We make floor-care machines and sell them through dealers, who also service them. Shops, clinics and canteens now ask for a compact floor-scrubbing and drying robot that works alone in narrow aisles.

1. 1,000 a year, at a build cost below €6,000.
2. Scrub at least 300 mm wide and pick up crumbs and grit in the same pass. Wipe at least 500 mm wide dry, also in bends. Sweep dirt out from a wall on one side.
3. Pass 700 mm doors. At most 750 mm long, 800 mm high with any handle stowed, and 80 kg empty.
4. Carry 15 kg of water and dirt, with at least 10 litres of clean water.
5. Work five hours on a charge, travel at 1 m/s, and scrub 1:12 ramps with detergent.
6. Stop before stairs from full speed, and hold on a 1:12 ramp without power.
7. When it touches someone at 0.3 m/s, its front pushes with no more than 100 N.
8. The emergency stop still stops the drive if one electrical contact fails.
9. One person can push a dead robot away. 500 N on its rear top edge must not tip it over.
10. It uses our existing dock. Seen from behind, from the robot's middle and the floor: two contact bars, 278.5 and 309.5 mm high, which need slots 100 by 10 mm (29.2 V, 15 A); water at up to 6 bar onto an 11 mm spigot, 78 mm left and 211 mm high; a trough that takes dirty water 176 mm right and 62 mm ahead of the charging face, from about 124 mm high.
11. Users empty the dirt and change brushes and wipers without tools. Dealers change the battery with hand tools.
12. We fold, weld, machine and assemble in house. Regional suppliers offer castings, forgings, extrusions, plastic and rubber parts, springs, electronics, plating and painting.

## Design

**What the floor and the ramp ask for**

I estimate 68 kg empty, so 83 kg or 814 N loaded. A 1:12 ramp pulls back with 814/12 = 68 N; brushes, squeegee and rolling add about 50 N. Five hours at an estimated mean of 256 W take 1,280 Wh, which is a 25.6 V, 50 Ah battery.

**Fitting it into 750 mm**

| Choice | Loses | Chosen |
|---|---|---|
| Scrubbing head | One 300 mm disc takes 300 mm of length. Two 150 mm discs are short, but like the first leave grit to the squeegee | Two counter-rotating rollers, 70 by 350, 80 apart: 150 mm long, with a debris tray beside them |
| Wheels | Four wheels need more springing to stay down | Two drive wheels and a front caster; two skids guard the rear |
| Tanks | Stacked tanks need two shapes, and one sits high | Two alike, side by side: water moves sideways, so the caster's load hardly changes |
| Frame | A cast chassis needs tooling and machining | Laser-cut, folded and welded steel, which the cost aim favours |

The order from the rear is squeegee, drive axle, rollers, tray, caster. The battery lies over the axle, and the tanks stand on a shelf above it.

**What each axis needs and gets**

| Axis | Needs | Has |
|---|---|---|
| Drive wheel, each | 118 N × 0.07 m / 2 = 4.1 N m | 7 N m hub motor, 1.2 m/s |
| Brakes, together | 68 N | 2 × 8 N m / 0.07 m = 229 N |
| Roller, each | 73 N / 2 × 0.3 × 0.035 m = 0.38 N m | 0.185 N m × 48/16, about 0.52 after losses |
| Lifts | about 73 N (deck), 27 N (squeegee) | 300 N each, self-locking |
| Suction | 0.6 m of water, 6 kPa | 16 kPa |
| Side brush | tuft drag, to be measured | 0.5 N m, 150 rpm |

With the centre of mass an estimated 80 mm ahead of the axle and the caster's contact 325 mm ahead, the caster carries 814 × 80/325 = 200 N and each drive wheel 307 N. The caster is rated for 60 kg. Each wheel spring gives about 240 N, or 240 × 82/56 = 351 N at the tyre. The arm therefore rests on its lower stop, full or empty, and the ride height stays the same.

**Keeping brushes and blades on the floor**

Parallel links, 80 mm between pins, carry deck and squeegee, so both stay level when lifted by 30 mm. Six identical links and two identical actuators serve both. Each actuator's pin runs in a slot, so after landing the deck and squeegee press with their own weight. A ramp's edge moves the deck by about 7 mm and the squeegee by 19; they may float down by 8 and 20.

A rigid squeegee would run off the wet track in bends. This one swings 15° each way on two bearings 22 mm apart, centred by springs. If it catches while the motors give their rated 2 × 7/0.07 = 200 N, the 10 mm spindle sees 200 N × 62 mm = 12.4 N m, or 126 MPa. The thinner M8 thread that clamps it to the carrier has still to be worked out, with its preload.

**Stairs, people and leaning**

Two front sensors look at the floor 720 mm ahead of the caster. On damp tile I estimate a 590 mm stop from 1.2 m/s. Four more sensors look down ahead of and behind the drive wheels.

The robot slows to 0.3 m/s near anything that it sees. The bumper then needs 2 mm to trip, 9 for the delay and 29 for braking: 40 mm in all. It has 50, and switches that follow it all the way. Its four springs, with 12 working turns each, rise from about 15 to 69 N together.

The stop button's first contact cuts the motor contactor and the brakes' supply; the second cuts the drives' enable line. Levers on the hubs release the brakes by hand.

**Clean water down, dirty water up**

A pump and a dosing valve feed a drip tube between the rollers. The fan draws dirty water into a hooded basket in the recovery tank. A float switch stops the fan, and above it a ball closes the fan's intake. Inside, a tank is about 186 by 337 mm; 221 mm of clean water makes 13.9 litres, or about 13 less the flutes that stiffen the walls.

**Materials and processes at 1,000 a year**

| Pieces | Material | Process, and what it asks |
|---|---|---|
| Base plate, ribs, lugs, skids | Steel S235, 4 mm; skids 6 | Laser, weld, powder coat; tabs and slots locate them |
| Uprights, shelf; wheel arms; links | Steel S235, 3; 4; 2 mm | Laser and bend, powder coat |
| Electronics tray, battery tray and stop | Aluminium 5052 | Laser and bend |
| Brush deck | Stainless 304, against detergent | Laser, bend, weld |
| Shell, front panel, band, cap, lid | PC-ABS | Injection moulded; draft, and shut-off edges that lean 3.5° |
| Skirt, debris tray, tank lids; door, bumper | PP; ABS | Injection moulded |
| Squeegee bar and channel | PA6-GF30 | Injection moulded |
| Tanks | HDPE, 4 mm | Rotomoulded in one shared mould |
| Spindles; bearing housings | Stainless 303; aluminium 6061 | Turned |
| Pivot pins | Stainless 304 | Cold headed |
| Blades; seals and pads | Natural rubber; foam | Die cut |

Motors, actuators, battery, fan, pump, valves, sensors, computer, drives, caster, brushes, belts, hoses and handle are bought.

**Leads that let the covers open**

The leads of battery and contactor are bolted to studs on a fused power board; a control board carries the small drivers and inputs. Leads have slack at the wheel arms, deck and covers. The rear shell's leads part at one plug, and its water tube has a loop.

**Building it, and getting back in**

1. Weld and coat the frame; hang the squeegee carrier and the bench-built deck.
2. Fit wheels, caster, the side brush's motor, squeegee, skirt, bumper and side brush.
3. Add uprights, drives, shelf and electronics; lower in the tanks.
4. Fit band, cap and handle; slide in the battery from behind; connect hoses and add lids.
5. Close the shells; insert the tray and fit the door.

For a battery change, the rear shell comes off after two screws from below. Pull the plug, free the suction hose, undo the two screws of the battery stop and lift it out with the squeegee's actuator. The battery then slides out. Rollers leave through the magnetic side door after two thumb screws.

**Check against the brief**

1. Cost: not costed; quotes that include the scanner and the larger battery must show it below €6,000. The untooled frame, shared tank mould, and common links and actuators serve it.
2. Scrubbed width met, 350 mm. The rear blade spans 586 mm, and 566 across the path at full swing. Dryness in bends, grit pick-up and wall sweeping: to be tested.
3. Size met: about 594 mm wide and 707 long with the squeegee swung out and the side brush turning, 704 high. Mass: 68 kg estimated, to be weighed.
4. Clean water met, about 13 litres. The 15 kg load is designed for, to be tested. The dirty tank stops the fan at about 12 litres; 3 mm of water stays in it, and 6 mm in the clean tank.
5. Speed met, 1.2 m/s. The ramp is within rated torque, but needs a grip of about 118/(2 × 307) = 0.19, to be tested with detergent. Deck and squeegee have only 1 mm of float to spare each, which tolerances and worn bristles can use up: more travel has to be worked out. Five hours are missed: they use the whole nominal charge, which leaves nothing for cut-off and ageing; full suction takes about 430 W and lasts 3 hours. The battery must be larger; its capacity, bay and mass have to be worked out, and the five hours tested.
6. Brake torque holds the ramp. Grip and stopping at stairs: to be tested. The rear sensors look only 104 mm behind the axle, so the controller reverses at no more than 0.3 m/s: I estimate 30 mm for the delay and 29 for braking, 59 together.
7. To be tested: the springs give 69 N at full travel, and the switches' force comes on top. Something unseen at full speed would drive the bumper onto its stops. There it clears a caster that points forward by about 10 mm, which leaves room for a tilt; with 40 mm of travel and its face 20 mm further back, it would clear it by only 0.2. When pressed, its upper rim runs under the nose across a slot of 30 mm, and its ends run into the skirt across gaps of 22 to 28 mm; what that does to a finger is to be tested. A safety-rated scanner must replace the lidar and allow full speed only while the stopping distance is clear; its price and room have to be worked out.
8. Not shown. Either contact alone takes the torque off, but if the first sticks, the brakes stay fed and only the controller can drop them. The enable line must cut their supply too.
9. Pushing: to be tested. Tipped onto its skids, the robot has an estimated 107 N m to right itself, against 500 N × 0.131 m = 66 N m: to be tested.
10. Dock positions met: contacts 278.5 and 309.5 mm high, spigot 78 left and 211 high, drain 176 right, 62 ahead and 124 high. The plug behind the contacts is rated for 20 A, so it takes the 15 A. The fill valve is rated for just 6 bar, so surges and docking are to be tested.
11. Tray, rollers, blades and side brush met. A screw in the side brush would need a key, so its hub clips onto the shaft. It comes off 14 mm down, and with its bracket set up it stands 18 above the floor. Its hold against the tufts' drag has to be tested. Battery met.
12. Folding, welding, turning and assembly are in house; mouldings, springs, boards and painting come from suppliers. Laser cutting is on neither list, so its source has to be agreed.

With the squeegee down, the controller limits the drives to rated torque. Their peak push of 514 N would put about 320 MPa into the swing spindle. The limit doesn't hold back the robot's own momentum: 83 kg at 1.2 m/s carry 60 J, which take 0.3 m to stop at 200 N; a shorter stop pushes harder. A mount that frees the squeegee before the spindle yields has to be designed, and a catch at full speed tested.

The scanner, the larger battery, that mount, the longer float travel and the brakes' second cut-off are not yet in the model that follows. I won't let it run among people without the scanner and the cut-off, nor release it for production without all five.

design.py (build123d, millimetres) builds the pieces and their assembly, and ends with product, the parts list, where each made piece names the folder of its shop programs. Its other words: bodies: what moves as one, the first standing still; joins: how the copies of a body hold; joints: a tree, each at 0 in the pose drawn; stops: copies that meet at the end of a range; loops: pins that close a linkage; couples: gears, screws, belts and cables; followers: pushed along until they touch; rolls: how it runs on the floor; springs: their two ends; cables: drawn only; order: each copy with the way it comes from, and how far; show: about six seconds of the product at work; along: threaded on before the wire is fixed; bends: pressed aside as the other moves; limbs: a latch, tab or flap that bends as part of its piece; carries: the load of its use; yearly: how many are made in a year; spec: the ratings, loads, sizes and flows of such a product; drives: what moves each axis; tools: tool points with their payload. Part 1 of 5:

FILE: design.py
"""C2 autonomous scrubber-dryer. x is the robot's right, y is forward, z is up; the origin lies on the floor under the rear wall."""

from functools import cache
from math import acos, asin, atan2, copysign, cos, degrees, hypot, pi, radians, sin, tan

from build123d import *


# ---------------------------------------------------------------- Skin
SHELL_WALL = 3.5
WALL = 3
SEAM_GAP = 0.5
DRAFT = 1
SHUT_DRAFT = 3.5  # the lean of the edges along which a mould's halves shut on each other
CORNER_R, ROOT_R = WALL / 2, 0.8  # inside the mouldings, and at the roots of their ribs and bosses
REAR_CROWN = 1400
FRONT_CROWN, NOSE_CROWN = 700, 4000
RAKE = 6.3  # the shell's crease and top edge fall toward the front
# Plans: height, rake, rear wall's y, rear half width, rear corner radius, y of the widest line, half width there, front corner radius, and the base's flatter crown
SKIRT = [(*row, NOSE_CROWN) for row in ((30, 0, -16, 258, 97, 467, 268, 122), (136, 0, -14, 256, 95, 467, 266, 120), (160, 0, -6, 255.5, 95, 467, 265.5, 119.5), (197, 0, -4, 254, 95, 467, 254, 110))]
SCOOP = [(130, 0, -7.5, 262, 95, 467, 270, 120, NOSE_CROWN), (170, 0, -6.5, 262, 95, 467, 270, 120, NOSE_CROWN)]
SHELL = [(150, 0, -6, 256, 95, 408, 264, 120), (563, RAKE, 11, 236, 95, 370, 250, 120), (594, RAKE, 17, 232, 92, 367, 243, 120)]
BAND = [(530, 0, 16, 233, 92, 365, 243.5, 120), (623, 0, 18, 231, 91, 365, 241.5, 118)]
CAP = [(623, 0, 16, 232, 92, 365, 243, 120), (640, 0, 17, 231, 91, 365, 242, 119), (672, 0, 40, 207, 72, 345, 216, 95)]
SKIRT_Z, NOSE_Z, BAND_Z, CAP_Z = SKIRT[0][0], SKIRT[-1][0], BAND[-1][0], CAP[-1][0]
HEM_Z, HEM_FALL = 171, 2  # the shell's lower edge at y = 0, and its fall in degrees
NOTCH_Y, SLOT_Z = 358, 235  # back and ceiling of the lidar slot
ARCH = [(-80, 121), (36, 121), (118, 56), (142, SKIRT_Z - 1)]
TUCK, TUCK_Y, TUCK_Z = 1.8, 24, 134  # the bevel under the rear bulge
SCOOP_X, SCOOP_Z = (55, 148), 138
HOOD_Y, HOOD_FACE, HOOD_ROOT, HOOD_EAVE, HOOD_TOP, HOOD_FLARE = -37, 25, 33, 224, 240, 8
PAD_Y, PAD_Z, PAD_W, PAD_H = -10, 294, 130, 58
CONTACT_W, CONTACT_H, CONTACT_PITCH, CONTACT_T = 100, 10, 31, 1.5
PORT_X, PORT_Y, PORT_Z, PORT_RING = -78, -9, 211, 38
SONAR_W, SONAR_H, SONAR_DEPTH, SONAR_EARS, PROBE_D, PROBE_X = 49, 27, 26, 33, 16, 11
REAR_SONAR = (144, 12, 484)
FRONT_SONAR = (108, 528, 285)
DOCK_EYE, DOCK_EYE_D, DOCK_EARS = (0, 7, 485), 14, 16
DEPTH_CAMERA, DEPTH_W, DEPTH_H, DEPTH_EARS = (0, 533, 285), 90, 25, 54
REAR_CAMERA, REAR_CAMERA_W, REAR_CAMERA_H = (0, 19, 656), 54, 21
DORMER_X, DORMER_R = (56, 36), 20  # half widths of its face at foot and top; its flanks run out at 45 degrees
LIGHT_Z, LIGHT_H, LIGHT_POINT, LIGHT_WAIST = 608, 14, 3, (146, 11.5)
LIGHT_WINDOWS = [(-164, -157), (-152, -129), (-124, 124), (129, 152), (157, 164)]
SCREEN_Y, SCREEN_Z, SCREEN_LEAN, SCREEN_W, SCREEN_H = 521, 425, 6, 236, 150
WELL_X, WELL_Y, WELL_Z = 174, (134, 362), 641
GUTTER_AT, GUTTER_W, OVERFLOW_D, OVERFLOW_Z = (-130, 80), 18, 12, 596  # the well drains through a gutter under the top panel
LID_LAP, HINGE_X, HINGE_W = 8, 100, 40
CAP_GATE_Y, BAND_GATE_Y, GATE_POCKET = WELL_Y[0] - 5.5, WELL_Y[1] + 10, 0.8  # under a pocket of the lid, and in the open ahead of the well
STOP_AT = (0, 400)
KEY_AT, RELEASE_AT, CHARGE_AT = (-52, 405), (108, 82), (52, 405)  # the brake release lies beside the handle
LAP_L, LAP_Z, LAP_RIBS, EDGE_RIBS = 8, (250, 515), (265, 320, 375, 425), (230, 300)  # what holds the rear shell's flanks
DOOR_Y, DOOR_Z = (228, 488), 105
BUMPER_FACE = [(-247, 538), (-205, 639, 50), (0, 649, 3000), (205, 639, 50), (247, 538)]  # in plan, under its foam
BUMPER_Y, BUMPER_END, BUMPER_Z, BUMPER_RIMS, BUMPER_FOAM, FOAM_X = 518, 540, 122, (5, 25), 8, 241  # the lower rim is short for the caster
# Near anything that lidar, camera or sonars see the speed is 0.3 m/s: 2 to trip, 9 in the 30 ms until the drives brake, and 29 to stop at a grip of 0.3; 10 are spare
BUMPER_TRAVEL = 50

# ---------------------------------------------------------------- Frame
PLATE = 4
FRAME_Z = 176  # top of the base plate
UNDER_Z = FRAME_Z - PLATE
BASE = (UNDER_Z, 0, 5, 245, 86, 467, 254, 110, NOSE_CROWN)
SHEET = 3
UPRIGHT_X, UPRIGHT_Y = 200, (56, 450)  # inner face; outer faces of the rear and front flanges
UPRIGHT_Z = BAND_Z - WALL
FLANGE = 30
SHELF_Z = 348
CLINCH_HOLE = 5.4
PANEL_SCREWS = [(x, z) for x in (-183, 183) for z in (420, 510)]
SHELL_PEGS, SHELL_FOOT, FOOT_SEAT, FOOT_Z = [(-181, 510), (181, 510)], (52, 35), 16, (196, 210)
SKIRT_SCREWS = [(s * x, y) for s in (-1, 1) for x, y in ((135, 21), (237, 100), (242, 330))]
BAND_SCREWS = [(x, y) for x in (-218, 218) for y in (170, 330)]
CAP_SCREWS = [(x, y) for x in (-156, 156) for y in (150, 346)]
LIDAR_AT = (0, 450)
RIB_X, RIB_Y, RIB_H, CROSS_RIB_Y = 222, (215, 530), 30, 488  # the ribs that carry the nose on the caster
RIB_WAYS, RIB_WAY_Y, RIB_WAY_Z = (-135, -103, 103, 190), 428, 160

# ---------------------------------------------------------------- Tanks and handle
TANK_X, TANK_W, TANK_Y, TANK_Z, TANK_WALL, TANK_R = 100, 194, (98, 443), (353, 615), 4, 16
NECK_Y, NECK_D, NECK_Z, MOUTH_D, NECK_RUN = 248, 128, 652, 108, 76  # the oval mouth lies over strainer and float cage, and a hand passes it
HANDLE_X, HANDLE_Y, HANDLE_W, HANDLE_D, HANDLE_TRAVEL = 50, 82, 130, 22, 230
HANDLE_EARS, HANDLE_TUBE, FINGER_W, FINGER_ROOM, FINGER_DEPTH = 13, 20, 80, 22, 40
LIP_X, LIP_Y, LIP_H = 160, HANDLE_Y - HANDLE_TUBE / 2 - SHEET, 32  # the shelf's rear lip, to which the handle's legs are bolted
LEG_SCREWS = [(s * HANDLE_X, SHELF_Z + 16) for s in (-1, 1)]
PIPE_D, GROMMET_HOLE, FLOAT_HOLE = 25, 32, 22
OUTLET, CLEAN_OUTLET = (143, 134), (-140, 230)  # in the tanks' floors
DRAIN_D, DOCK_DRAIN, DOCK_DRAIN_Z = 26, (176, 52), 124  # over the dock's trough, which reaches in above the lifted squeegee
HAND_DRAIN_Y, HAND_DRAIN_Z, HOLDER_X, COCK_X = 54, UNDER_Z - 18, 102, 62  # the hand hose lies under the base plate, inside the arch
FAN_AT, EXHAUST_Y, EXHAUST_Z = (TANK_X, 385), 339, (150, 251)
INLET = (85, 578)  # x and z in each tank's rear wall
FLOAT_X, FLOAT_Z = 150, {-1: 390, 1: 560}  # clean water low, dirty water high
STANDPIPE_Z, STANDPIPE_Y, CRANK_Z, CRANK_R = (333, 606), 270, (400, 515), 75  # it is cranked from the fan to under the mouth
RISER_Y, RISER_Z, BEND_D, BEND_LEG, BEND_SOCKET = 208, 612, 30, 32, 17  # the inlet turns up, and ends 52 above the full level
INLET_PIPE_Y = (74, RISER_Y - BEND_LEG + BEND_SOCKET)
BASKET_D, BASKET_Z, BASKET_H, BAFFLE_H = 72, 598, 36, 48
BALL_Y, BALL_D, BALL_SEAT, BALL_RISE = 312, 34, 24, 22  # the float that shuts the fan's intake, near the tank's middle where the water sloshes least
PADS, TOP_PADS = ([(s * TANK_X, y) for s in (-1, 1) for y in rows] for rows in ((163, 310), (125, 380)))

# ---------------------------------------------------------------- Running gear
AXLE_Y, WHEEL_D, WHEEL_W, TRACK = 178, 140, 45, 425
AXLE_Z = WHEEL_D / 2
WINDINGS, BRAKE_D, BRAKE_W = (18, 39), 90, 14  # inside the hub, from its inner face
LEVER_L, LEVER_THROW, LEVER_Z, LEVER_T = 82, 30, 6.5, 4  # the brakes' hand release
ARM_X, ARM_PIVOT_Y, ARM_TOP, ARM_SWING, ARM_STOP, SPRING_Y = 154, 234, 104, 12, 30, 152
CASTER_Y, CASTER_D, CASTER_H, CASTER_TRAIL, CASTER_HOLES = 525, 65, 90, 22, 46
# Tipped back, the robot lands on two skids at 8 degrees, before the squeegee takes any load; they clear the foot of a 1:12 ramp by 6
SKID_X, SKID_Y, SKID_Z, SKID_T, SKID_TIP, SKID_ROOT, SKID_CAP = 93, 68, 16, 6, 10, (73, 114), 4
PIN_D, PIN_HOLE, BUSH_D = 8, 8.3, 10
LINK_W, LINK_T, LINK_L, LIFT = 48, 2, 80, 30
# The rods run on when deck and squeegee have landed, and their pins then float in slots. A 1:12 ramp moves the deck by 7 and the squeegee by 19, up or down.
SINK, FLOAT = {"deck": 8, "squeegee": 20}, {"deck": 36, "squeegee": 40}
FORK_IN = LINK_W + 3.2  # a link, two bush flanges, and play for bending, welding and the coat
FORK_OUT = FORK_IN + 2 * PLATE
PIN_GRIP = FORK_OUT + 0.8
LINK_Z = (97, 137)  # pins on the frame
LINK_DROP = degrees(asin(LIFT / 2 / LINK_L))
LINK_RUN = LINK_L * cos(radians(LINK_DROP))
EYE_Z, EYE_RIM, EYE_L, EYE_W, EYE_PLAY = 131, 10, 32, 17, 14  # the lift actuators' pins, and the forks round them
BUMPER_LUG_Y, GUIDE_X, GUIDE_Z, GUIDE_L, SWITCH_X, BUMP_STOP_X, SWITCH_Z = 558, 100, (55, 105), 70, 80, 122, 80
STRIKE_X, STRIKE_Y, MAGNET_Z = 240, (240, 476), (52, 88)

ROLLER_Y, ROLLER_D, ROLLER_L = (291, 371), 70, 350
ROLLER_Z, DECK_MID = ROLLER_D / 2, sum(ROLLER_Y) / 2
DECK_X, DECK_Y, DECK_Z, DECK_T = 183, (252, 462), 80, 2
DECK_LINK_X, DECK_LUG_Y = 80, 148
DECK_TABS = [(DECK_MID, 93), (425, 93)]
TRAY_X, TRAY_Y, TRAY_Z, TRAY_TOP, TRAY_MOUTH = (-DECK_X, 173), (411, 459), 24, 74, (-172, 164)
PULL_END, PULL_W, PULL_T = 251, 34, 2.5  # the tray's tab, which ends just inside the door
CATCH_X, CATCH_W, CATCH_H, CATCH_BEND = (176, 213), 12, 3.5, 5.5  # the spring finger in that tab
TRAY_KEY = (416, 66)  # y and z of a step in the end plate, which stops a tray that is the wrong way round
BELT_PITCH, BELT_W, MOTOR_TEETH, ROLLER_TEETH, BELT_CENTRES = 3, 9, 16, 48, 70.4  # HTD 240-3M
MOTOR_Z = ROLLER_Z + BELT_CENTRES
COVER_EARS = [(260, 105), (402, 105)]
BEARING_BORE, BEARING_D, BEARING_W = 10, 26, 8  # 6000-2RS
SEAT_L, SEAL_W = 2 * BEARING_W, 4  # a pair of bearings; lip seal 14 x 22 x 4
HOUSING_D, HOUSING_L, HOUSING_FLANGE, HOUSING_FLANGE_T, HOUSING_PCD, HOUSING_MOUTH = 32, 21, 46, 6, 38, 22
DOG_D, DOG_L, DOG_FLATS, DOG_FLAT_L, DOG_POINT = 14, 26, 10, 20, 4.5
IDLER_D, IDLER_L, IDLER_TIP, IDLER_TAPER, END_FLOAT = 10, 18, 4, 7, 1  # the idler's round nose, and a roller's play toward each end
DRIVE_END, DRIVE_FLAT, IDLER_END, SWING_SEAT, SWING_END = 28, 9, 4, 10, 24  # the spindles beyond their bearings
DRIP_X, DRIP_D, DRIP_R, DRIP_TOP, DRIP_HOLES = (-165, 158), 8, 16, 112, range(-150, 131, 40)
BRUSH_AT, BRUSH_R, BRUSH_MOTOR_Z, BRUSH_TURN = (190, 522), 106, 54, -38
BRUSH_SNAP_D, BRUSH_SNAP_Z = 6.5, 36  # the sprung ring in the brush's hub, and the groove in the shaft that it clips into
TUFT_PRESS = 0.3  # the tufts are drawn bent, with their ends pressed flat on the floor; free, they are straight and reach 10 lower
TUFT = [(25, 22, 4, 4.5), (68, 4, 6.5, 9), (84, -TUFT_PRESS, 7.5, 11.5), (BRUSH_R, -TUFT_PRESS, 7, 16)]  # radius, underside, depth and width
BRUSH_SCREWS, BRUSH_WEAR = [(BRUSH_AT[0] + x, 96) for x in (-14, 14)], 8  # as they wear, the bracket is set down in its slots through the service door

# ---------------------------------------------------------------- Squeegee
REAR_BLADE = [(-293, 38), (-222, 3, 100), (-44, -16, 24), (0, -50, 30), (44, -16, 24), (222, 3, 100), (293, 38)]  # its rear face
FRONT_BLADE = [(-293, 46), (-200, 34, 200), (0, 22, 200), (200, 34, 200), (293, 46)]  # its front face
BAR_X, BAR_Z, BLADE_T, CHANNEL_X, CHANNEL_Z = 262, (15, 55), 3, 248, 20
BLADE_LUGS, BLADE_LUG_W, BLADE_LUG_H = (70, 125, 180), 10, 4  # x of the channel's lugs, on which the blades hang
HOSE_Y, HOSE_D, SPIGOT_H = -17, 31, 16
KNOBS = [(s * x, y) for s in (-1, 1) for x, y in ((62, 0), (92, 3), (124, 11))]
SWING_Y, SWING, SWING_STOP_R = 88, 15, 45
CARRIER_Z, SQUEEGEE_LUG_Y = 62, 200
SPACER = (10.2, 14, CARRIER_Z - BAR_Z[1])
SWING_SEAT_L = SEAT_L + 2 * SPACER[2]  # two spacers set the swing bearings 22 apart
SWING_HOUSING_L, SPANNER_L = SWING_SEAT_L + 3, 5
GAUGE_AT, GAUGE_D, GAUGE_POST_D, GAUGE_POST_H = (150, 72), 40, 18, 54  # the wheels that set the blades' deflection
BLADE_SET, SHIM = 2, 1.6  # the blades are drawn unbent; about 24 N folds them back so far, onto the wheels; the shim comes out as they wear
GAUGE_Z = GAUGE_D / 2 + BLADE_SET
EDGE_BREAK = 0.4
ARM_POST, CARRIER_POST, POST_H = (72, 55), (122, 102), 14  # anchors of the centring springs

# ---------------------------------------------------------------- Electrics
BATTERY_W, BATTERY_Y, BATTERY_Z, BATTERY_GRIP_Z = 240, (114, 304), (179, 337), 310
BATTERY_SOCKET, BATTERY_PLUG, SOCKET_L, BATTERY_PLUG_L = (72, 250), (44, 30), 12, 32  # x and z on the rear face; width and height
STRAP_Y = sum(BATTERY_Y) / 2
DRIVE_AT = (185, 253)  # y and z on the uprights
PUMP_AT, DOSING_AT, COMPUTER_AT, SPEAKER_AT = (-146, 295), (147, 260), (-110, 392), (-182, 528)
CLIFFS = [(s * x, y) for x, y in ((238, 400), (208, 74)) for s in (-1, 1)]  # these look straight down, 222 ahead of each drive wheel and 104 behind it
# From 1.2 m/s at a grip of 0.3, with only the rear wheels braked and 0.1 s of delay, the stop takes 590. The front two see the floor 720 ahead of the caster.
CLIFF_AT, CLIFF_DIP, CLIFF_WINDOW, CLIFF_FOOT_HOLES = (160, 486, 296), 23, (21.5, 25), [(-10, -14), (10, -14)]
BATTERY_STOP_X, BATTERY_STOP_SCREWS, STOP_SLIDE = (78, 116), [(-82, 60), (82, 60)], 21
SHELL_PLUG, PLUG_L, PLUG_HOLES = (122, SHELF_Z + 19), 30, [(-21, 0), (21, 0)]  # x and z on the shelf's lip
CONTACTOR_AT = (14, 502)
SWITCH_H = 30
BOARD_T, STANDOFF_H, FUSE_ROW = 1.6, 10, -24
CONTROL_BOARD, POWER_BOARD = (-75, 415, 170, 104), (90, 415, 140, 104)  # x, z, width, height
LIGHT_BOARD, LIGHT_BOARD_Y, LIGHT_SCREWS = (316, 18), 40, (-128, -45, 45, 128)

X, Y, Z = (1, 0, 0), (0, 1, 0), (0, 0, 1)
LEFT, BACK, DOWN = (-1, 0, 0), (0, -1, 0), (0, 0, -1)
CUT, KEEP = Mode.SUBTRACT, Mode.INTERSECT
SIDES = (-1, 1)


# ================================================================ Work planes and sketches
def level(z):
    """Plan view: (x, y), with the normal along +z."""
    return Plane.XY.offset(z)


def flank(x):
    """Side view: (y, z), with the normal along +x."""
    return Plane.YZ.offset(x)


def stern(y):
    """Rear view: (x, z), with the normal along -y."""
    return Plane.XZ.offset(-y)


def rect(plane, u0, u1, v0, v1, r=0):
    with BuildSketch(plane) as s:
        with Locations(((u0 + u1) / 2, (v0 + v1) / 2)):
            RectangleRounded(abs(u1 - u0), abs(v1 - v0), r) if r else Rectangle(abs(u1 - u0), abs(v1 - v0))
    return s.sketch


def rects(plane, points, w, h, r=0):
    with BuildSketch(plane) as s:
        with Locations(*points):
            RectangleRounded(w, h, r) if r else Rectangle(w, h)
    return s.sketch


def discs(plane, points, d):
    with BuildSketch(plane) as s:
        with Locations(*points):
            Circle(d / 2)
    return s.sketch


def disc(plane, d, u=0, v=0):
    return discs(plane, [(u, v)], d)


def ovals(plane, points, length, width, angle=0):
    with BuildSketch(plane) as s:
        with Locations(*points):
            SlotOverall(length, width, rotation=angle)
    return s.sketch


def hexagon(plane, across_flats):
    with BuildSketch(plane) as s:
        RegularPolygon(across_flats / 2, 6, major_radius=False)
    return s.sketch


def outline(plane, points):
    """A polygon; a corner (u, v, r) is rounded."""
    turn = sum(a[0] * b[1] - a[1] * b[0] for a, b in zip(points, points[1:] + points[:1]))
    with BuildSketch(plane) as s:
        Polygon(*[p[:2] for p in (points if turn > 0 else points[::-1])], align=None)
        for u, v, r in (p for p in points if len(p) == 3):
            fillet(s.vertices().sort_by_distance((u, v, 0))[0], r)
    return s.sketch


def both_sides(points):
    """The right half of a line, and its mirror image on the way back."""
    return points + [(-p[0], *p[1:]) for p in points[::-1] if p[0]]


def beside(path, gap):
    """The line that runs gap to the left of path, with its corner radii."""
    ways = [(Vector(*b[:2]) - Vector(*a[:2])).normalized() for a, b in zip(path, path[1:])]
    line = []
    for p, a, b in zip(path, ways[:1] + ways, ways + ways[-1:]):
        mitre = (a + b) * (gap / (1 + a.dot(b)))
        line.append((p[0] - mitre.Y, p[1] + mitre.X, *[r - gap if a.cross(b).Z > 0 else r + gap for r in p[2:]]))
    return line


def folded(plane, path, t):
    """The section of a sheet of thickness t that lies to the left of path; inside bend radii are t."""
    bends = [(*b, 2 * t if (b[0] - a[0]) * (c[1] - b[1]) > (b[1] - a[1]) * (c[0] - b[0]) else t) for a, b, c in zip(path, path[1:], path[2:])]
    face = [path[0], *bends, path[-1]]
    return outline(plane, face + beside(face, t)[::-1])


def half_section(points):
    """(diameter, z) corners of a round piece, to revolve about z."""
    return outline(Plane.XZ, [(d / 2, *rest) for d, *rest in points])


def neck_ring(points):
    """A half section, led round the oval of a tank's neck, whose middle is the origin."""
    section = half_section(points)
    with BuildPart() as p:
        revolve(section.moved(Pos(0, NECK_RUN / 2)), Axis((0, NECK_RUN / 2, 0), Z), 180)
        extrude(section, NECK_RUN / 2, both=True)
        add(p.part.rotate(Axis.Z, 180))
    return p.part


def neck_ovals(plane, d, points=((0, 0),)):
    return ovals(plane, points, d + NECK_RUN, d, 90)


def polar(r, angle, u=0, v=0):
    return u + r * cos(radians(angle)), v + r * sin(radians(angle))


def square(w, h=None, u=0, v=0):
    """Four holes at the corners of a rectangle."""
    return [(u + i * w / 2, v + j * (h or w) / 2) for i in SIDES for j in SIDES]


def bolt_circle(d, u=0, v=0):
    """Three holes, the first on +v."""
    return [polar(d / 2, angle, u, v) for angle in (90, 210, 330)]


def channel(plane, width, web, tips, t):
    """The section of a U, centred on u = 0: web is the v of its outer face, tips that of the legs' ends."""
    path = [(-width / 2, tips), (-width / 2, web), (width / 2, web), (width / 2, tips)]
    return folded(plane, path if tips > web else path[::-1], t)


def plan(row, inset=0, lift=0):
    """The body in plan: crowned rear and front walls, four round corners and straight sides, all tangent."""
    z, rake, rear, rear_w, rear_r, widest, w, front_r, crown, *_ = *row, FRONT_CROWN
    back = degrees(asin((rear_w - rear_r) / (REAR_CROWN - rear_r))) - 90
    front = 90 - degrees(asin((w - front_r) / (crown - front_r)))
    a, b = polar(REAR_CROWN - rear_r, back, 0, rear + REAR_CROWN), (w - front_r, widest)
    side = degrees(atan2(b[1] - a[1], b[0] - a[0]) - acos((rear_r - front_r) / hypot(b[0] - a[0], b[1] - a[1])))
    p = both_sides([polar(rear_r - inset, back, *a), polar(rear_r - inset, side, *a), polar(front_r - inset, side, *b), polar(front_r - inset, front, *b)])
    with BuildSketch(Plane((0, 0, z + lift), X, (0, sin(radians(rake)), cos(radians(rake))))) as s:
        with BuildLine():
            for start, end, r in zip(p, p[1:] + p[:1], (rear_r, 0, front_r, crown, front_r, 0, rear_r, REAR_CROWN)):
                RadiusArc(start, end, inset - r) if r else Line(start, end)
        make_face()
    return s.sketch


# ================================================================ Skin
def hem(y):
    """Height of the shell's lower edge."""
    return HEM_Z - y * tan(radians(HEM_FALL))


def leaning(length):
    """How far a shut-off edge of that length runs aside."""
    return length * tan(radians(SHUT_DRAFT))


def edges_at(part, z):
    """The level edges at that height."""
    return part.edges().filter_by(lambda e: all(abs((e @ t).Z - z) < 0.01 for t in (0, 0.5, 1)))


def seam(z):
    """y of the joint between rear shell and front panel, on the body's widest line."""
    return SHELL[0][5] - (z - SHELL[0][0]) * tan(radians(RAKE))


def along_seam(side, section, z0, z1):
    """A bar along that joint; the section's corners are (depth under the skin, way ahead of the joint)."""
    low, high = SHELL[:2]
    lean = (low[6] - high[6]) / (high[0] - high[5] * sin(radians(RAKE)) - low[0])
    with BuildPart() as p:
        loft([outline(level(z), [(side * (low[6] - (z - low[0]) * lean - deep), seam(z) + ahead) for deep, ahead in section]) for z in (z0, z1)], ruled=True)
    return p.part


@cache
def shell_body(inset=0):
    with BuildPart() as p:
        loft([plan(SHELL[0], inset, -inset), plan(SHELL[1], inset), plan(SHELL[2], inset, inset / 4)], ruled=True)
    return p.part


def hood_plan(z, inset, flare=0):
    """The hood over the suction hose, which runs on from the shell into the skirt, and flares there so that the hose can swing."""
    return outline(level(z), both_sides([(HOOD_FACE + flare - inset, HOOD_Y + inset, 6 - inset), (HOOD_ROOT + flare + 2 - inset, 4 + inset)]))


def rear_bulges(inset=0):
    """Hose hood, contact pad and the fill port's ring."""
    with BuildPart() as p:
        extrude(hood_plan(SHELL[0][0] + 5 - inset, inset), 100)
        extrude(outline(flank(0), [(HOOD_Y - 5, HOOD_EAVE - 2 - inset * 1.1), (12, HOOD_TOP + 5 - inset * 1.1), (12, 260), (HOOD_Y - 5, 260)]), 50, both=True, mode=CUT)
        fillet(p.faces().sort_by(Axis.Z)[-1].edges().sort_by(Axis.Y)[:-1], CORNER_R)
        loft([rects(stern(PAD_Y + inset + deep), [(0, PAD_Z)], PAD_W - inset + 2 * deep, PAD_H - inset + 2 * deep, 10 - inset / 2 + deep) for deep in (0, 15)], ruled=True)
        extrude(disc(stern(PORT_Y + inset), PORT_RING - inset, PORT_X, PORT_Z), -11, taper=-30)
        if inset:
            fillet(p.edges(Select.LAST).sort_by(Axis.Y)[0], CORNER_R)
    return p.part


def rear_body(inset=0):
    """The upper body with the bulges blended in."""
    with BuildPart() as p:
        add(shell_body(inset))
        add(rear_bulges(inset))
        fillet(p.edges(Select.NEW).sort_by(Axis.Z)[1:], CORNER_R + inset)
    return p.part


def ears(face, reach):
    """The two screws of a fitting whose face is at (x, y, z), seen from behind."""
    return [(face[0] - reach, face[2]), (face[0] + reach, face[2])]


def pair(point):
    return [(-point[0], *point[1:]), point]


NOTCH_Z = SLOT_Z - leaning(seam(SLOT_Z) - NOTCH_Y)
CONTACTS = [(0, PAD_Z + s * CONTACT_PITCH / 2) for s in SIDES]
CONTACT_SCREWS = [(s * 32, PAD_Z) for s in SIDES]
CONTACT_SEAT = PAD_Y + SHELL_WALL + 9
FOOT_BOSSES = [(s * SHELL_FOOT[0], z) for s in SIDES for z in FOOT_Z]
EAR_T = 2  # the screw ears of all small fittings
BOSS_D, PILOT_D = 6.5, 2.3  # for 2.9 thread-forming screws
POST_D, POST_PILOT = 8.5, 3.3  # for 4.2 thread-forming screws


def bosses(seat, points, length, d=BOSS_D, pilot=PILOT_D):
    """Cored screw bosses that run from their seat to the wall."""
    with BuildPart() as p:
        extrude(discs(seat, points, d), length, taper=-0.6)
        extrude(discs(seat, points, pilot), length, taper=0.6, mode=CUT)
    return p.part


def sonar_holes(sonar, way):
    """The two oval openings, widening inward; way is -1 in the rear wall, 1 in the front."""
    with BuildPart() as p:
        extrude(ovals(stern(sonar[1]), pair((sonar[0], sonar[2])), SONAR_W + 0.4, SONAR_H + 0.4), way * 18, taper=-DRAFT)
    return p.part


def make_rear_shell():
    sonar_seat, eye_seat = REAR_SONAR[1] + SONAR_DEPTH - EAR_T, DOCK_EYE[1] + 14
    small = [(sonar_seat, [e for s in pair(REAR_SONAR) for e in ears(s, SONAR_EARS)]), (eye_seat, ears(DOCK_EYE, DOCK_EARS))]
    with BuildPart() as p:
        add(rear_body())
        extrude(ovals(stern(REAR_SONAR[1]), pair((REAR_SONAR[0], REAR_SONAR[2])), SONAR_W + 4, SONAR_H + 4), -12, taper=-8)
        add(rear_body(SHELL_WALL), mode=CUT)
        extrude(outline(flank(0), [(-60, hem(-60)), (NOTCH_Y, hem(NOTCH_Y)), (NOTCH_Y, NOTCH_Z), (seam(SLOT_Z), SLOT_Z), (seam(620), 620), (-60, 620)]), 300, both=True, mode=KEEP)
        with BuildPart():  # screw bosses
            add(bosses(stern(FOOT_SEAT), FOOT_BOSSES, 20, POST_D, POST_PILOT))
            for y, across in ((UPRIGHT_Y[0] + 7, 8.6), (UPRIGHT_Y[0] - 1.5, 15)):  # cross-ribbed pegs with a shoulder, for the uprights' grommets
                extrude(rects(stern(y), SHELL_PEGS, across, 2.4), 45, taper=-0.6)
                extrude(rects(stern(y), SHELL_PEGS, 2.4, across), 45, taper=-0.6)
            for seat, points in small:
                add(bosses(stern(seat), points, 25))
            add(shell_body(SHELL_WALL / 2), mode=KEEP)
        add(bosses(stern(CONTACT_SEAT), CONTACT_SCREWS, 10))
        for s in SIDES:  # tongues that lap under the front panel
            add(along_seam(s, [(2, -1), (2.4, LAP_L), (SHELL_WALL - 0.12, LAP_L), (SHELL_WALL - 0.02, -1)], *LAP_Z))
        # Windows
        extrude(disc(stern(PORT_Y), 12.4, PORT_X, PORT_Z), -SHELL_WALL, mode=CUT)
        extrude(ovals(stern(PAD_Y + SHELL_WALL), CONTACTS, CONTACT_W, CONTACT_H), 5, taper=-2, mode=CUT)
        extrude(disc(stern(DOCK_EYE[1] - 2), DOCK_EYE_D, 0, DOCK_EYE[2]), -10, mode=CUT)
        add(sonar_holes(REAR_SONAR, -1), mode=CUT)
    return p.part


SCREEN_PLANE = Plane((0, SCREEN_Y, SCREEN_Z), LEFT, (0, cos(radians(SCREEN_LEAN)), sin(radians(SCREEN_LEAN))))


def ceiling(y):
    """Height of the lidar slot's ceiling, which rises by the draft."""
    return SLOT_Z + (y - seam(SLOT_Z)) * tan(radians(DRAFT))


@cache
def front_body(inset=0):
    """The upper body with the screen's pod, above the lidar slot."""
    with BuildPart() as p:
        add(shell_body(inset))
        extrude(rects(SCREEN_PLANE.offset(-inset), [(0, 0)], SCREEN_W + 28 - 1.4 * inset, SCREEN_H + 28 - 1.4 * inset, 16 - 0.7 * inset), -30, taper=-20)
        fillet(p.edges(Select.NEW), CORNER_R + inset)
        fillet(p.faces().filter_by(SCREEN_PLANE).edges(), CORNER_R + SHELL_WALL - inset)
        extrude(outline(flank(0), [(-60, 100), (600, 100), (600, ceiling(600) + inset), (-60, ceiling(-60) + inset)]), 300, both=True, mode=CUT)
        fillet(p.faces().sort_by(Axis.Z)[0].edges(), CORNER_R + SHELL_WALL - inset)
    return p.part


def depth_camera_hole():
    with BuildPart() as p:
        extrude(ovals(stern(DEPTH_CAMERA[1]), [(0, DEPTH_CAMERA[2])], DEPTH_W + 0.4, DEPTH_H + 0.4), 15, taper=-DRAFT)
    return p.part


CLIFF_BOSSES = [(x + u, z + v) for x, _, z in pair(CLIFF_AT) for u, v in CLIFF_FOOT_HOLES]


def cliff_windows():
    middle = CLIFF_AT[2] + CLIFF_SEAT.offset(7).origin.Z
    with BuildPart() as p:
        extrude(rects(stern(CLIFF_AT[1] + 30), pair((CLIFF_AT[0], middle)), *CLIFF_WINDOW, 2), 20, taper=-DRAFT)
    return p.part


def tongue_plan(z, inset=0):
    """The front panel's tongue, which closes the lidar slot's ceiling."""
    tip, root, half_width = NOTCH_Y + 5 + inset, 420, 253.5 - inset
    return outline(level(z), both_sides([(half_width - leaning(root - tip), tip), (half_width, root)]))


def make_front_panel():
    small = [(FRONT_SONAR[1] - SONAR_DEPTH + EAR_T, [e for s in pair(FRONT_SONAR) for e in ears(s, SONAR_EARS)]), (DEPTH_CAMERA[1] - 18, ears(DEPTH_CAMERA, DEPTH_EARS)), (CLIFF_AT[1], CLIFF_BOSSES)]
    with BuildPart() as p:
        add(front_body())
        extrude(ovals(stern(FRONT_SONAR[1]), pair((FRONT_SONAR[0], FRONT_SONAR[2])), SONAR_W + 4, SONAR_H + 4), 14, taper=-8)
        extrude(ovals(stern(DEPTH_CAMERA[1]), [(0, DEPTH_CAMERA[2])], DEPTH_W + 4, DEPTH_H + 4), 10, taper=-8)
        add(front_body(SHELL_WALL), mode=CUT)
        with BuildPart(mode=CUT):  # all behind the seam, but for the tongue
            extrude(outline(flank(0), [(-60, 200), (seam(200) + SEAM_GAP, 200), (seam(620) + SEAM_GAP, 620), (-60, 620)]), 300, both=True)
            extrude(tongue_plan(220), 25, mode=CUT)
        for s in SIDES:  # rebates for the rear shell's tongues
            add(along_seam(s, [(1.8, 0), (2.25, LAP_L + 1), (6, LAP_L + 1), (6, 0)], LAP_Z[0] - 2, LAP_Z[1] + 2), mode=CUT)
        with BuildPart():
            for s in SIDES:  # ribs that reach in behind the rear shell's flanks, with a lead-in
                with BuildPart():
                    for z in LAP_RIBS:
                        extrude(rects(stern(seam(z) - 15), [(s * 245, z)], 60, 1.4), -85, taper=-0.6)
                    add(along_seam(s, [(8, -14), (SHELL_WALL + 0.5, -5), (SHELL_WALL + 0.1, LAP_L + 1.5), (1, LAP_L + 1.5), (1, 70), (16, 70), (14, -14)], *LAP_Z), mode=KEEP)
            extrude(discs(stern(UPRIGHT_Y[1]), PANEL_SCREWS, 13), -45, taper=-0.6)
            for seat, points in small:
                add(bosses(stern(seat), points, -30))
            add(shell_body(SHELL_WALL / 2), mode=KEEP)
        extrude(rects(SCREEN_PLANE, [(0, 0)], SCREEN_W + 2, SCREEN_H + 4, 4), -SHELL_WALL, mode=CUT)
        add(sonar_holes(FRONT_SONAR, 1), mode=CUT)
        add(depth_camera_hole(), mode=CUT)
        add(cliff_windows(), mode=CUT)
        extrude(discs(stern(UPRIGHT_Y[1] + WALL), PANEL_SCREWS, 8.6), -45, taper=-0.6, mode=CUT)  # wells for the four screws
        extrude(discs(stern(UPRIGHT_Y[1]), PANEL_SCREWS, 4.8), -WALL, mode=CUT)
    return p.part


@cache
def skirt_body(inset=0):
    """The base: its nose stands in front of the shell, and behind that it steps in to a lip inside the shell."""
    step, back = SEAM_GAP + inset, NOTCH_Y + SEAM_GAP + inset
    with BuildPart() as p:
        loft([plan(row, inset, -inset if row is SKIRT[0] else 0) for row in SKIRT], ruled=True)
        with BuildPart(mode=CUT):  # two scoops in the rear bulge
            for s in SIDES:
                extrude(rect(level(SCOOP_Z - inset), s * (SCOOP_X[0] + 3 - inset), s * (SCOOP_X[1] - 3 + inset), -30, 20), 26, taper=-10)
            loft([plan(row, inset) for row in SCOOP], ruled=True, mode=CUT)
        loft([hood_plan(110, inset - 1, HOOD_FLARE), hood_plan(180, inset)], ruled=True)
        extrude(outline(flank(0), [(-60, hem(-60) - step), (back, hem(back) - step), (back + 1, NOSE_Z - inset), (700, NOSE_Z - inset), (700, 300), (-60, 300)]), 300, both=True, mode=CUT)
        with BuildPart():
            add(shell_body(SHELL_WALL + 1 + inset))
            extrude(outline(flank(0), [(-60, hem(-60) - step - 1), (back + 2, hem(back) - step - 1), (back + 2, FRAME_Z + WALL - inset), (-60, FRAME_Z + WALL - inset)]), 300, both=True, mode=KEEP)
    return p.part


def door_outline(x, gap=0):
    splay = leaning(DOOR_Z - 20) - gap
    return outline(flank(x), [(DOOR_Y[0] - splay, 20), (DOOR_Y[1] + splay, 20), (DOOR_Y[1] - gap, DOOR_Z - gap, 6), (DOOR_Y[0] + gap, DOOR_Z - gap, 6)])


def skirt_notches():
    """The squeegee's arch with the bevel over it, the service door, and the opening for the bumper."""
    with BuildPart() as p:
        extrude(rect(level(ARCH[0][1] - 1), -330, 330, ARCH[0][0], TUCK_Y), TUCK_Z - ARCH[0][1] + 1, taper=SHUT_DRAFT)
        loft([plan((z, *SKIRT[1][1:]), inset) for z, inset in ((ARCH[0][1] - 1, TUCK - 0.2), (TUCK_Z, -0.3))], ruled=True, mode=CUT)
        extrude(rects(level(110), [(0, 0)], 2 * (HOOD_ROOT + HOOD_FLARE), 200), 30, taper=-SHUT_DRAFT, mode=CUT)
        extrude(outline(flank(0), [ARCH[0], (*ARCH[1], 30), *ARCH[2:], (ARCH[0][0], ARCH[-1][1])]), 330, both=True)
        extrude(door_outline(230), 100)
        extrude(outline(flank(0), [(BUMPER_Y - leaning(BUMPER_Z - 20), 20), (BUMPER_Y, BUMPER_Z, 4), (700, BUMPER_Z), (700, 20)]), 330, both=True)
    return p.part


def skirt_openings():
    """The ways through the skirt's top, for the frame, the hose and the lidar."""
    with BuildPart() as p:
        extrude(plan(BASE, 19), 9)
        split(bisect_by=stern(NOTCH_Y - 3))
        extrude(rects(level(UNDER_Z), pair((SHELL_FOOT[0], SHELL_FOOT[1] - 10)), 24, 36, 4), 9, mode=CUT)  # pads under the rear shell's feet
        loft([rect(level(z), -21 - grow, 21 + grow, HOOD_Y + WALL + 0.3 - grow, 40, 3) for z, grow in ((160, 0.3), (UNDER_Z + 9, 0))], ruled=True)
        extrude(disc(level(NOSE_Z - WALL - 1), 64, *LIDAR_AT), WALL + 1)
        extrude(discs(level(FRAME_Z - 1), SKIRT_SCREWS + pair(SHELL_FOOT), 5), WALL + 1)
    return p.part


def make_skirt():
    back = NOTCH_Y + SEAM_GAP + 1.3
    with BuildPart() as p:
        add(skirt_body())
        add(skirt_body(WALL), mode=CUT)
        extrude(rect(level(NOSE_Z), -253, 253, back, back + WALL), SLOT_Z + 3 - NOSE_Z, taper=0.6)  # back wall of the lidar slot
        add(skirt_notches(), mode=CUT)
        add(skirt_openings(), mode=CUT)
    return p.part


def below_band():
    with BuildPart() as p:
        extrude(outline(flank(0), [*[(y, SHELL[2][0] + SEAM_GAP - y * tan(radians(RAKE))) for y in (-60, 600)], (600, 400), (-60, 400)]), 330, both=True)
    return p.part


@cache
def band_body(inset=0, corner=0):
    with BuildPart() as p:
        loft([plan(row, inset, -inset) for row in BAND], ruled=True)
        if corner:
            fillet(edges_at(p, BAND_Z - inset), corner)
    return p.part


def light_windows(gap=0):
    """Chevrons that point outward; the long one steps in to a waist."""
    low, high = LIGHT_Z - LIGHT_H / 2 + gap, LIGHT_Z + LIGHT_H / 2 - gap
    with BuildPart() as p:
        for x0, x1 in LIGHT_WINDOWS:
            left, right = ([(x, low, 1), (x + copysign(LIGHT_POINT, x), LIGHT_Z, 3), (x, high, 1)] for x in (x0 + gap, x1 - gap))
            extrude(outline(stern(45), right + left[::-1]), 40)
        extrude(rects(stern(45), [(0, LIGHT_Z + s * (LIGHT_WAIST[1] / 2 + 2)) for s in SIDES], LIGHT_WAIST[0] + 2 * gap, 4 + 2 * gap, 1), 40, mode=CUT)
    return p.part


NECKS = [(s * TANK_X, NECK_Y) for s in SIDES]
BAND_WAYS = [(-60, 468), (-105, 62), (60, 468)]  # cable holes
EDGE_RIB_X, FLANK_TAPER = UPRIGHT_X + 27.6, 2.5  # clear of the uprights' top flanges; the flanks' angle in plan
NECK_HOLE = NECK_D + 6  # in the cap, for the neck's seal


def make_band():
    with BuildPart() as p:
        add(band_body())
        add(band_body(WALL, CORNER_R), mode=CUT)
        add(below_band(), mode=CUT)
        add(light_windows(), mode=CUT)
        # The deck that holds the tanks down
        add(bosses(level(WELL_Z - WALL), CAP_SCREWS, BAND_Z - WELL_Z + WALL, POST_D, POST_PILOT))
        extrude(rect(level(BAND_Z), -1.8, 1.8, WELL_Y[0] + 10, BAND_GATE_Y + 5), WELL_Z - WALL - BAND_Z, taper=DRAFT)
        extrude(discs(level(BAND_Z), BAND_WAYS, 28), 2.5, taper=DRAFT)  # kerbs
        fillet(p.faces().filter_by(Plane.XY).sort_by(SortBy.AREA)[-1].inner_wires().edges(), ROOT_R)
        extrude(discs(level(UPRIGHT_Z), BAND_WAYS, 24), WALL + 2.5, taper=-DRAFT, mode=CUT)
        extrude(neck_ovals(level(BAND_Z), NECK_D + 3, NECKS), -WALL, mode=CUT)
        for points, d in ((BAND_SCREWS, 4.5), ([GUTTER_AT], OVERFLOW_D + 7)):
            extrude(discs(level(BAND_Z), points, d), -WALL, mode=CUT)
        for y in EDGE_RIBS:  # ribs that reach down behind the rear shell's top edge
            edge, inside = SHELL[2][0] + 1 - y * tan(radians(RAKE)), SHELL[2][6] - SHELL_WALL - 0.4 - (SHELL[2][5] - y) * tan(radians(FLANK_TAPER))
            for s in SIDES:
                with BuildPart():
                    extrude(rects(level(edge - 10), [(s * inside, y)], 30, 1.4), UPRIGHT_Z + 11 - edge, taper=-0.6)
                    section = [(EDGE_RIB_X, BAND_Z), (EDGE_RIB_X + 0.8, edge - 8), (inside - 0.5, edge - 8), (inside, edge), (inside + 2, edge), (inside + 1.2, BAND_Z)]
                    extrude(outline(stern(y), [(s * x, z) for x, z in section]), 5, both=True, mode=KEEP)
        extrude(rects(level(BAND_Z), [(0, HANDLE_Y)], HANDLE_W + 1, HANDLE_D + 1, 4), -WALL, mode=CUT)
    return p.part


@cache
def cap_body(inset=0, corner=0):
    """The chamfered cap, with the rear camera's dormer and the well round the tanks' necks."""
    with BuildPart() as p:
        loft([plan(CAP[0], inset, -inset), plan(CAP[1], inset, -inset / 3), plan(CAP[2], inset / 2, -inset)], ruled=True)
        if corner:
            fillet(edges_at(p, CAP[1][0] - inset / 3) + edges_at(p, CAP_Z - inset), corner)
        dormer = zip((CAP[1][0] - 1, CAP_Z - 1 - inset), DORMER_X, (REAR_CAMERA[1] - 0.5, REAR_CAMERA[1] + 0.5))
        loft([outline(level(z), beside([(-w - 40, y + 40), (-w, y, DORMER_R), (w, y, DORMER_R), (w + 40, y + 40)], inset)) for z, w, y in dormer], ruled=True)
        extrude(rect(level(CAP_Z), -WELL_X - inset, WELL_X + inset, WELL_Y[0] - inset, WELL_Y[1] + inset, 20 + inset), WELL_Z - CAP_Z - inset, taper=2, mode=CUT)
        extrude(ovals(level(CAP_Z), [(GUTTER_AT[0], GUTTER_AT[1] + 35)], GUTTER_W + 70 + 2 * inset, GUTTER_W + 2 * inset, 90), WELL_Z - CAP_Z - inset, taper=2, mode=CUT)
        fillet(p.edges().sort_by_distance((GUTTER_AT[0], WELL_Y[0], (WELL_Z + CAP_Z) / 2 - inset))[:2], CORNER_R + WALL - inset)  # the gutter's mouth
        fillet(edges_at(p, WELL_Z - inset), CORNER_R + inset)
        fillet(p.faces().sort_by(Axis.Z)[-1].inner_wires()[0].edges(), WALL - inset / 2)
    return p.part


def cap_window():
    with BuildPart() as p:
        extrude(rects(stern(REAR_CAMERA[1] + 6), [(0, REAR_CAMERA[2])], REAR_CAMERA_W + 0.4, REAR_CAMERA_H + 0.4, 2), 15)
    return p.part


HINGE_Y, HINGE_Z = WELL_Y[1] + 1, CAP_Z + WALL
HINGE_SCREWS = {way: [(s * HINGE_X + u, HINGE_Y + way * 13) for s in SIDES for u in (-12, 12)] for way in SIDES}
HANDLE_SCREWS = [(s * (HANDLE_W / 2 + 10), HANDLE_Y) for s in SIDES]
CAMERA_SCREWS = [(s * (REAR_CAMERA_W / 2 + 6), 54) for s in SIDES]
CAP_BOSS_Z = CAP_Z - 12


def handle_plan(plane, y, margin=0, ears=0):
    """The handle's case, with the finger well ahead of the grip."""
    with BuildSketch(plane) as s:
        with Locations((0, y)):
            RectangleRounded(HANDLE_W + 2 * (margin + ears), HANDLE_D + 2 * margin, 4 + margin / 2)
        with Locations((0, y + HANDLE_D / 2 + 2)):
            RectangleRounded(FINGER_W + 4 + 2 * margin, 2 * (FINGER_ROOM - 2 + margin), 4 + margin / 2)
    return s.sketch


def make_cap():
    with BuildPart() as p:
        add(cap_body())
        add(cap_body(WALL, CORNER_R), mode=CUT)
        add(cap_window(), mode=CUT)
        # Bosses and holes
        extrude(discs(level(CAP_BOSS_Z), HINGE_SCREWS[1] + HANDLE_SCREWS + CAMERA_SCREWS, BOSS_D), 10, taper=-DRAFT)
        extrude(discs(level(CAP_Z), HINGE_SCREWS[1] + HANDLE_SCREWS, PILOT_D), -10, taper=0.6, mode=CUT)
        extrude(discs(level(CAP_BOSS_Z), CAMERA_SCREWS, PILOT_D), 9, taper=0.6, mode=CUT)
        extrude(disc(level(WELL_Z - 1), OVERFLOW_D + 5, *GUTTER_AT), OVERFLOW_Z + 1 - WELL_Z, taper=0.6)  # the socket that the overflow tube is cemented into
        extrude(disc(level(OVERFLOW_Z), OVERFLOW_D + 0.4, *GUTTER_AT), WELL_Z - WALL - OVERFLOW_Z, taper=0.6, mode=CUT)
        extrude(neck_ovals(level(WELL_Z), NECK_HOLE, NECKS), -WALL, mode=CUT)
        for z, points, d in ((WELL_Z, CAP_SCREWS, 4.6), (WELL_Z, [GUTTER_AT], OVERFLOW_D - 2), (CAP_Z, [STOP_AT, CHARGE_AT], 22.3), (CAP_Z, [KEY_AT, RELEASE_AT], 19.3)):
            extrude(discs(level(z), points, d), -WALL, mode=CUT)
        extrude(handle_plan(level(CAP_Z), HANDLE_Y, 0.5), -WALL, mode=CUT)
    return p.part


def make_neck_seal():
    """It sits in the well's floor, at z = 0; its sponge bead is 4 % under the size of the tank's neck, which squeezes it by a quarter."""
    return neck_ring([(NECK_D - 5, 2), (NECK_D - 5, 9, 3), (NECK_HOLE + 8, 9, 3), (NECK_HOLE + 8, 0), (NECK_HOLE + 0.4, 0), (NECK_HOLE + 0.4, -WALL), (NECK_HOLE + 2, -WALL),
                      (NECK_HOLE - 1, -WALL - 2), (NECK_D + 1, -WALL - 2), (NECK_D + 1, -1)])


LID_X, LID_Y = WELL_X + LID_LAP, (WELL_Y[0] - LID_LAP, HINGE_Y - 3.5)


def make_top_panel():
    with BuildPart() as p:
        extrude(plan(CAP[2], 5, -CAP_Z), WALL)
        extrude(rect(level(0), -LID_X - 1, LID_X + 1, LID_Y[0] - 1, LID_Y[1] + 1, 16), WALL, mode=CUT)
        extrude(rects(level(0), pair((HINGE_X, HINGE_Y)), HINGE_W + 2, 40, 1), WALL, mode=CUT)
        extrude(handle_plan(level(0), HANDLE_Y, 4, HANDLE_EARS), WALL, mode=CUT)
        extrude(disc(level(0), 22.3, *STOP_AT), WALL, mode=CUT)  # IEC 60947-5-1 panel hole
        extrude(discs(level(0), [KEY_AT, RELEASE_AT], 24), WALL, mode=CUT)
        extrude(disc(level(0), 29, *CHARGE_AT), WALL, mode=CUT)
    return p.part


def make_lid():
    with BuildPart() as p:
        extrude(rect(level(CAP_Z), -LID_X, LID_X, *LID_Y, 15), WALL, taper=2)
        for y in (WELL_Y[0] + 6, WELL_Y[0] + 44, 295):
            extrude(rects(level(CAP_Z), [(0, y)], 2 * WELL_X - 30, 1.8), -8, taper=DRAFT)
        extrude(rects(level(CAP_Z), pair((WELL_X - 15, sum(WELL_Y) / 2 - 2)), 1.8, WELL_Y[1] - WELL_Y[0] - 12), -8, taper=DRAFT)
        for s in SIDES:  # sunk seats for the hinges
            extrude(rect(level(CAP_Z), s * HINGE_X - 23, s * HINGE_X + 23, HINGE_Y - 22, LID_Y[1] - 0.5), -2.5, taper=2)
            extrude(rects(level(CAP_Z), [(s * HINGE_X, HINGE_Y)], HINGE_W + 2, 40), WALL, taper=-2, mode=CUT)
        extrude(discs(level(CAP_BOSS_Z), HINGE_SCREWS[-1], BOSS_D), 10, taper=-DRAFT)
        extrude(discs(level(CAP_Z), HINGE_SCREWS[-1], PILOT_D), -10, taper=0.6, mode=CUT)
        extrude(ovals(level(CAP_Z), [(0, WELL_Y[0] + 24)], 80, 20), WALL, mode=CUT)  # finger slot
        extrude(disc(level(CAP_Z), 10, 0, CAP_GATE_Y), GATE_POCKET, taper=30, mode=CUT)  # clears the vestige of the cap's gate
    return p.part

def make_diffuser():
    with BuildPart() as p:
        add(light_windows(0.15))
        add(band_body(0.3), mode=KEEP)
        with BuildPart():  # the flange that is bonded inside the band
            extrude(rects(stern(LIGHT_BOARD_Y + 2), [(0, LIGHT_Z)], 2 * (LIGHT_WINDOWS[-1][1] + LIGHT_POINT) + 6, LIGHT_H + 7, 3), 30, taper=DRAFT)
            add(band_body(WALL + 0.05), mode=KEEP)
        add(band_body(WALL + 1.5), mode=CUT)
        with BuildPart():
            add(bosses(stern(LIGHT_BOARD_Y), [(x, LIGHT_Z) for x in LIGHT_SCREWS], 22))
            add(band_body(WALL + 1), mode=KEEP)
    return p.part


MAGNETS = [(y, z) for y in STRIKE_Y for z in MAGNET_Z]
MAGNET_X = STRIKE_X + PLATE
DOOR_PEGS, DOOR_PEG_D, DOOR_RIBS = [(y, sum(MAGNET_Z) / 2) for y in STRIKE_Y], 8, (260, 307, 354, 401)  # the ribs end short of the tray's tab


def skirt_side(inset=0):
    with BuildPart() as p:
        loft([plan(SKIRT[0], inset, -inset), plan(SKIRT[1], inset)], ruled=True)
    return p.part


def make_door():
    with BuildPart() as p:
        extrude(door_outline(230, 0.6), 50)
        add(skirt_side(), mode=KEEP)
        add(skirt_side(WALL - 0.2), mode=CUT)
        with BuildPart():  # magnet bosses, the pegs that locate it in the strikes, and ribs
            add(bosses(flank(MAGNET_X), MAGNETS, 26, 13, 8.6))
            add(bosses(flank(STRIKE_X), DOOR_PEGS, 30, DOOR_PEG_D, 4))
            extrude(discs(flank(STRIKE_X), DOOR_PEGS, DOOR_PEG_D), -3, taper=18)
            extrude(discs(flank(STRIKE_X), DOOR_PEGS, 4), -3, taper=-DRAFT, mode=CUT)
            extrude(rects(flank(255), [((DOOR_RIBS[0] + DOOR_RIBS[-1]) / 2, z) for z in (42, 94)], DOOR_RIBS[-1] - DOOR_RIBS[0] + 10, 1.4), 14, taper=-DRAFT)
            extrude(rects(flank(255), [(y, 68) for y in DOOR_RIBS], 1.4, 56), 14, taper=-DRAFT)
            add(skirt_side(WALL / 2), mode=KEEP)
        fillet(p.edges(Select.NEW), ROOT_R)
        extrude(discs(flank(MAGNET_X), MAGNETS, 10.1), 3, mode=CUT)
    return p.part


GUIDES = [(s * GUIDE_X, z) for s in SIDES for z in GUIDE_Z]
GUIDE_Y = BUMPER_LUG_Y + GUIDE_L  # where the shoulder screws seat
STRIKER_Y = BUMPER_LUG_Y + BUMPER_TRAVEL + 15
BUMP_STOP_Z = (SWITCH_Z - 14, SWITCH_Z + 14)  # cross ribs


def nose_prism(inset=0, back=0, top=170):
    """All that lies behind the bumper's face, less inset, and moved back."""
    face = beside(BUMPER_FACE, -inset)
    with BuildPart() as p:
        extrude(Pos(0, -back) * outline(level(0), [(face[0][0] - 2, 400), *face, (face[-1][0] + 2, 400)]), top)
    return p.part


def behind_rims(lap=0):
    with BuildPart() as p:
        for rim, top in zip(BUMPER_RIMS, (SWITCH_Z, 170)):
            add(nose_prism(WALL, rim - WALL - lap, top))
    return p.part


def bumper_body(inset=0, corner=0):
    with BuildPart() as p:
        extrude(rect(stern(BUMPER_END), -300, 300, SKIRT_Z + inset, BUMPER_Z - 1 - inset), -120, taper=0.6)
        add(nose_prism(inset), mode=KEEP)
        if corner:
            fillet([e for e in p.edges() if abs((e % 0.5).Z) < 0.1 and e.center().Y > BUMPER_END + 1], corner)
    return p.part


def make_bumper():
    """It wraps both front corners."""
    stops, stop_y = pair((BUMP_STOP_X, SWITCH_Z)), BUMPER_LUG_Y + PLATE + BUMPER_TRAVEL
    with BuildPart() as p:
        add(bumper_body())
        add(bumper_body(WALL, CORNER_R), mode=CUT)
        add(behind_rims(), mode=CUT)
        with BuildPart() as ribs:
            add(bosses(stern(GUIDE_Y), GUIDES, -30, 14, 7.1))  # the inserts are drawn at the root of their knurls
            extrude(rects(stern(STRIKER_Y), pair((SWITCH_X, SWITCH_Z)), 2, 16), -40, taper=-0.6)
            extrude(rects(stern(STRIKER_Y), [(0, SWITCH_Z)], 380, 1.4), -40, taper=-0.6)
            extrude(rects(stern(stop_y), stops, 2, 60), -50, taper=-0.6)
            extrude(rects(stern(stop_y), [(x, z) for x, _ in stops for z in BUMP_STOP_Z], 20, 2), -50, taper=-0.6)
            fillet(ribs.edges(Select.NEW).group_by(SortBy.LENGTH, tol_digits=0)[-1], CORNER_R)
            add(nose_prism(WALL / 2), mode=KEEP)
        fillet(p.edges(Select.NEW), ROOT_R)
    return p.part


def make_bumper_foam():
    face = clipped(BUMPER_FACE, FOAM_X)
    with BuildPart() as p:
        extrude(outline(level(SKIRT_Z + 4), face + beside(face, BUMPER_FOAM)[::-1]), BUMPER_Z - SKIRT_Z - 9)
    return p.part


# ---------------------------------------------------------------- Fittings of the skin; z points out of the wall
def make_sonar_bezel():
    with BuildPart() as p:
        extrude(ovals(level(0), [(0, 0)], SONAR_W, SONAR_H), -SONAR_DEPTH, taper=-DRAFT)
        extrude(ovals(level(-SONAR_DEPTH), [(0, 0)], 2 * SONAR_EARS + 10, 10), EAR_T)
        extrude(ovals(level(-2.5), [(0, 0)], SONAR_W - 4, SONAR_H - 4), -SONAR_DEPTH, taper=-DRAFT, mode=CUT)
        extrude(discs(level(0), pair((PROBE_X, 0)), PROBE_D), -3, mode=CUT)
        extrude(discs(level(-SONAR_DEPTH), pair((SONAR_EARS, 0)), 3.3), EAR_T, mode=CUT)
    return p.part


def make_sonar():
    with BuildPart() as p:
        extrude(discs(level(0.5), pair((PROBE_X, 0)), PROBE_D - 0.2), -3)
        extrude(discs(level(0.5), pair((PROBE_X, 0)), PROBE_D - 4), -2, mode=CUT)
        extrude(ovals(level(-2.5), [(0, 0)], SONAR_W - 6, SONAR_H - 6), -20)
    return p.part


def make_dock_receiver():
    with BuildPart() as p:
        extrude(disc(level(0), DOCK_EYE_D - 0.4), -10)
        extrude(rects(level(-9), [(0, 0)], 22, 22, 2), -12)
        extrude(ovals(level(-14), [(0, 0)], 2 * DOCK_EARS + 9, 9), -EAR_T)
        extrude(discs(level(-14), pair((DOCK_EARS, 0)), 3.3), -EAR_T, mode=CUT)
    return p.part


def make_depth_camera():
    with BuildPart() as p:
        extrude(ovals(level(0), [(0, 0)], DEPTH_W, DEPTH_H), -25)
        extrude(discs(level(0), [(x, 0) for x in (-30, -12, 18, 32)], 9), -1, mode=CUT)
        extrude(ovals(level(-18), [(0, 0)], 2 * DEPTH_EARS + 9, 9), -EAR_T)
        extrude(discs(level(-18), pair((DEPTH_EARS, 0)), 3.3), -EAR_T, mode=CUT)
    return p.part


def make_rear_camera():
    """Its window's middle is the origin, and it looks along -y."""
    screws, seat = [(x, y - REAR_CAMERA[1]) for x, y in CAMERA_SCREWS], level(CAP_BOSS_Z - REAR_CAMERA[2])
    with BuildPart() as p:
        extrude(rects(stern(0.5), [(0, 0)], REAR_CAMERA_W, REAR_CAMERA_H, 2), -39)
        extrude(ovals(seat, [(0, screws[0][1])], REAR_CAMERA_W + 21, 9), -EAR_T)
        extrude(discs(seat, screws, 3.3), -EAR_T, mode=CUT)
    return p.part


CONTACT_SPAN, CONTACT_STRIP, CONTACT_LEG = CONTACT_W + 10, CONTACT_H + 2, 26
LUG_X, LUG_Y = CONTACT_SPAN / 2, PAD_Y + SHELL_WALL + CONTACT_LEG - 7


def make_contact():
    with BuildPart() as p:
        extrude(channel(stern(0), CONTACT_SPAN, 0, -CONTACT_LEG, CONTACT_T), CONTACT_STRIP / 2, both=True)
        extrude(disc(flank(0), 4.3, 0, 7 - CONTACT_LEG), CONTACT_SPAN, both=True, mode=CUT)  # for the cable's lug
    return p.part


def make_contact_insulator():
    reach = CONTACT_SEAT - PAD_Y - SHELL_WALL
    with BuildPart() as p:
        extrude(rects(level(-EAR_T), [(0, 0)], CONTACT_SPAN - 2 * CONTACT_T - 0.2, 50, 2), EAR_T)
        for v in (-CONTACT_PITCH / 2, CONTACT_PITCH / 2):
            extrude(rects(level(0), [(0, v)], CONTACT_W, 1.6), reach - CONTACT_T, taper=DRAFT)
            extrude(rects(level(0), [(0, v + s * (CONTACT_STRIP / 2 + 0.8)) for s in SIDES], CONTACT_W, 1.6), reach - 0.2, taper=DRAFT)
        fillet(p.faces().filter_by(Plane.XY).sort_by(Axis.Z)[1].inner_wires().edges(), 0.8)
        extrude(discs(level(0), [(x, 0) for x, _ in CONTACT_SCREWS], 3.3), -EAR_T, mode=CUT)
    return p.part


NIPPLE_BORE, NIPPLE_THREAD = 4, 14
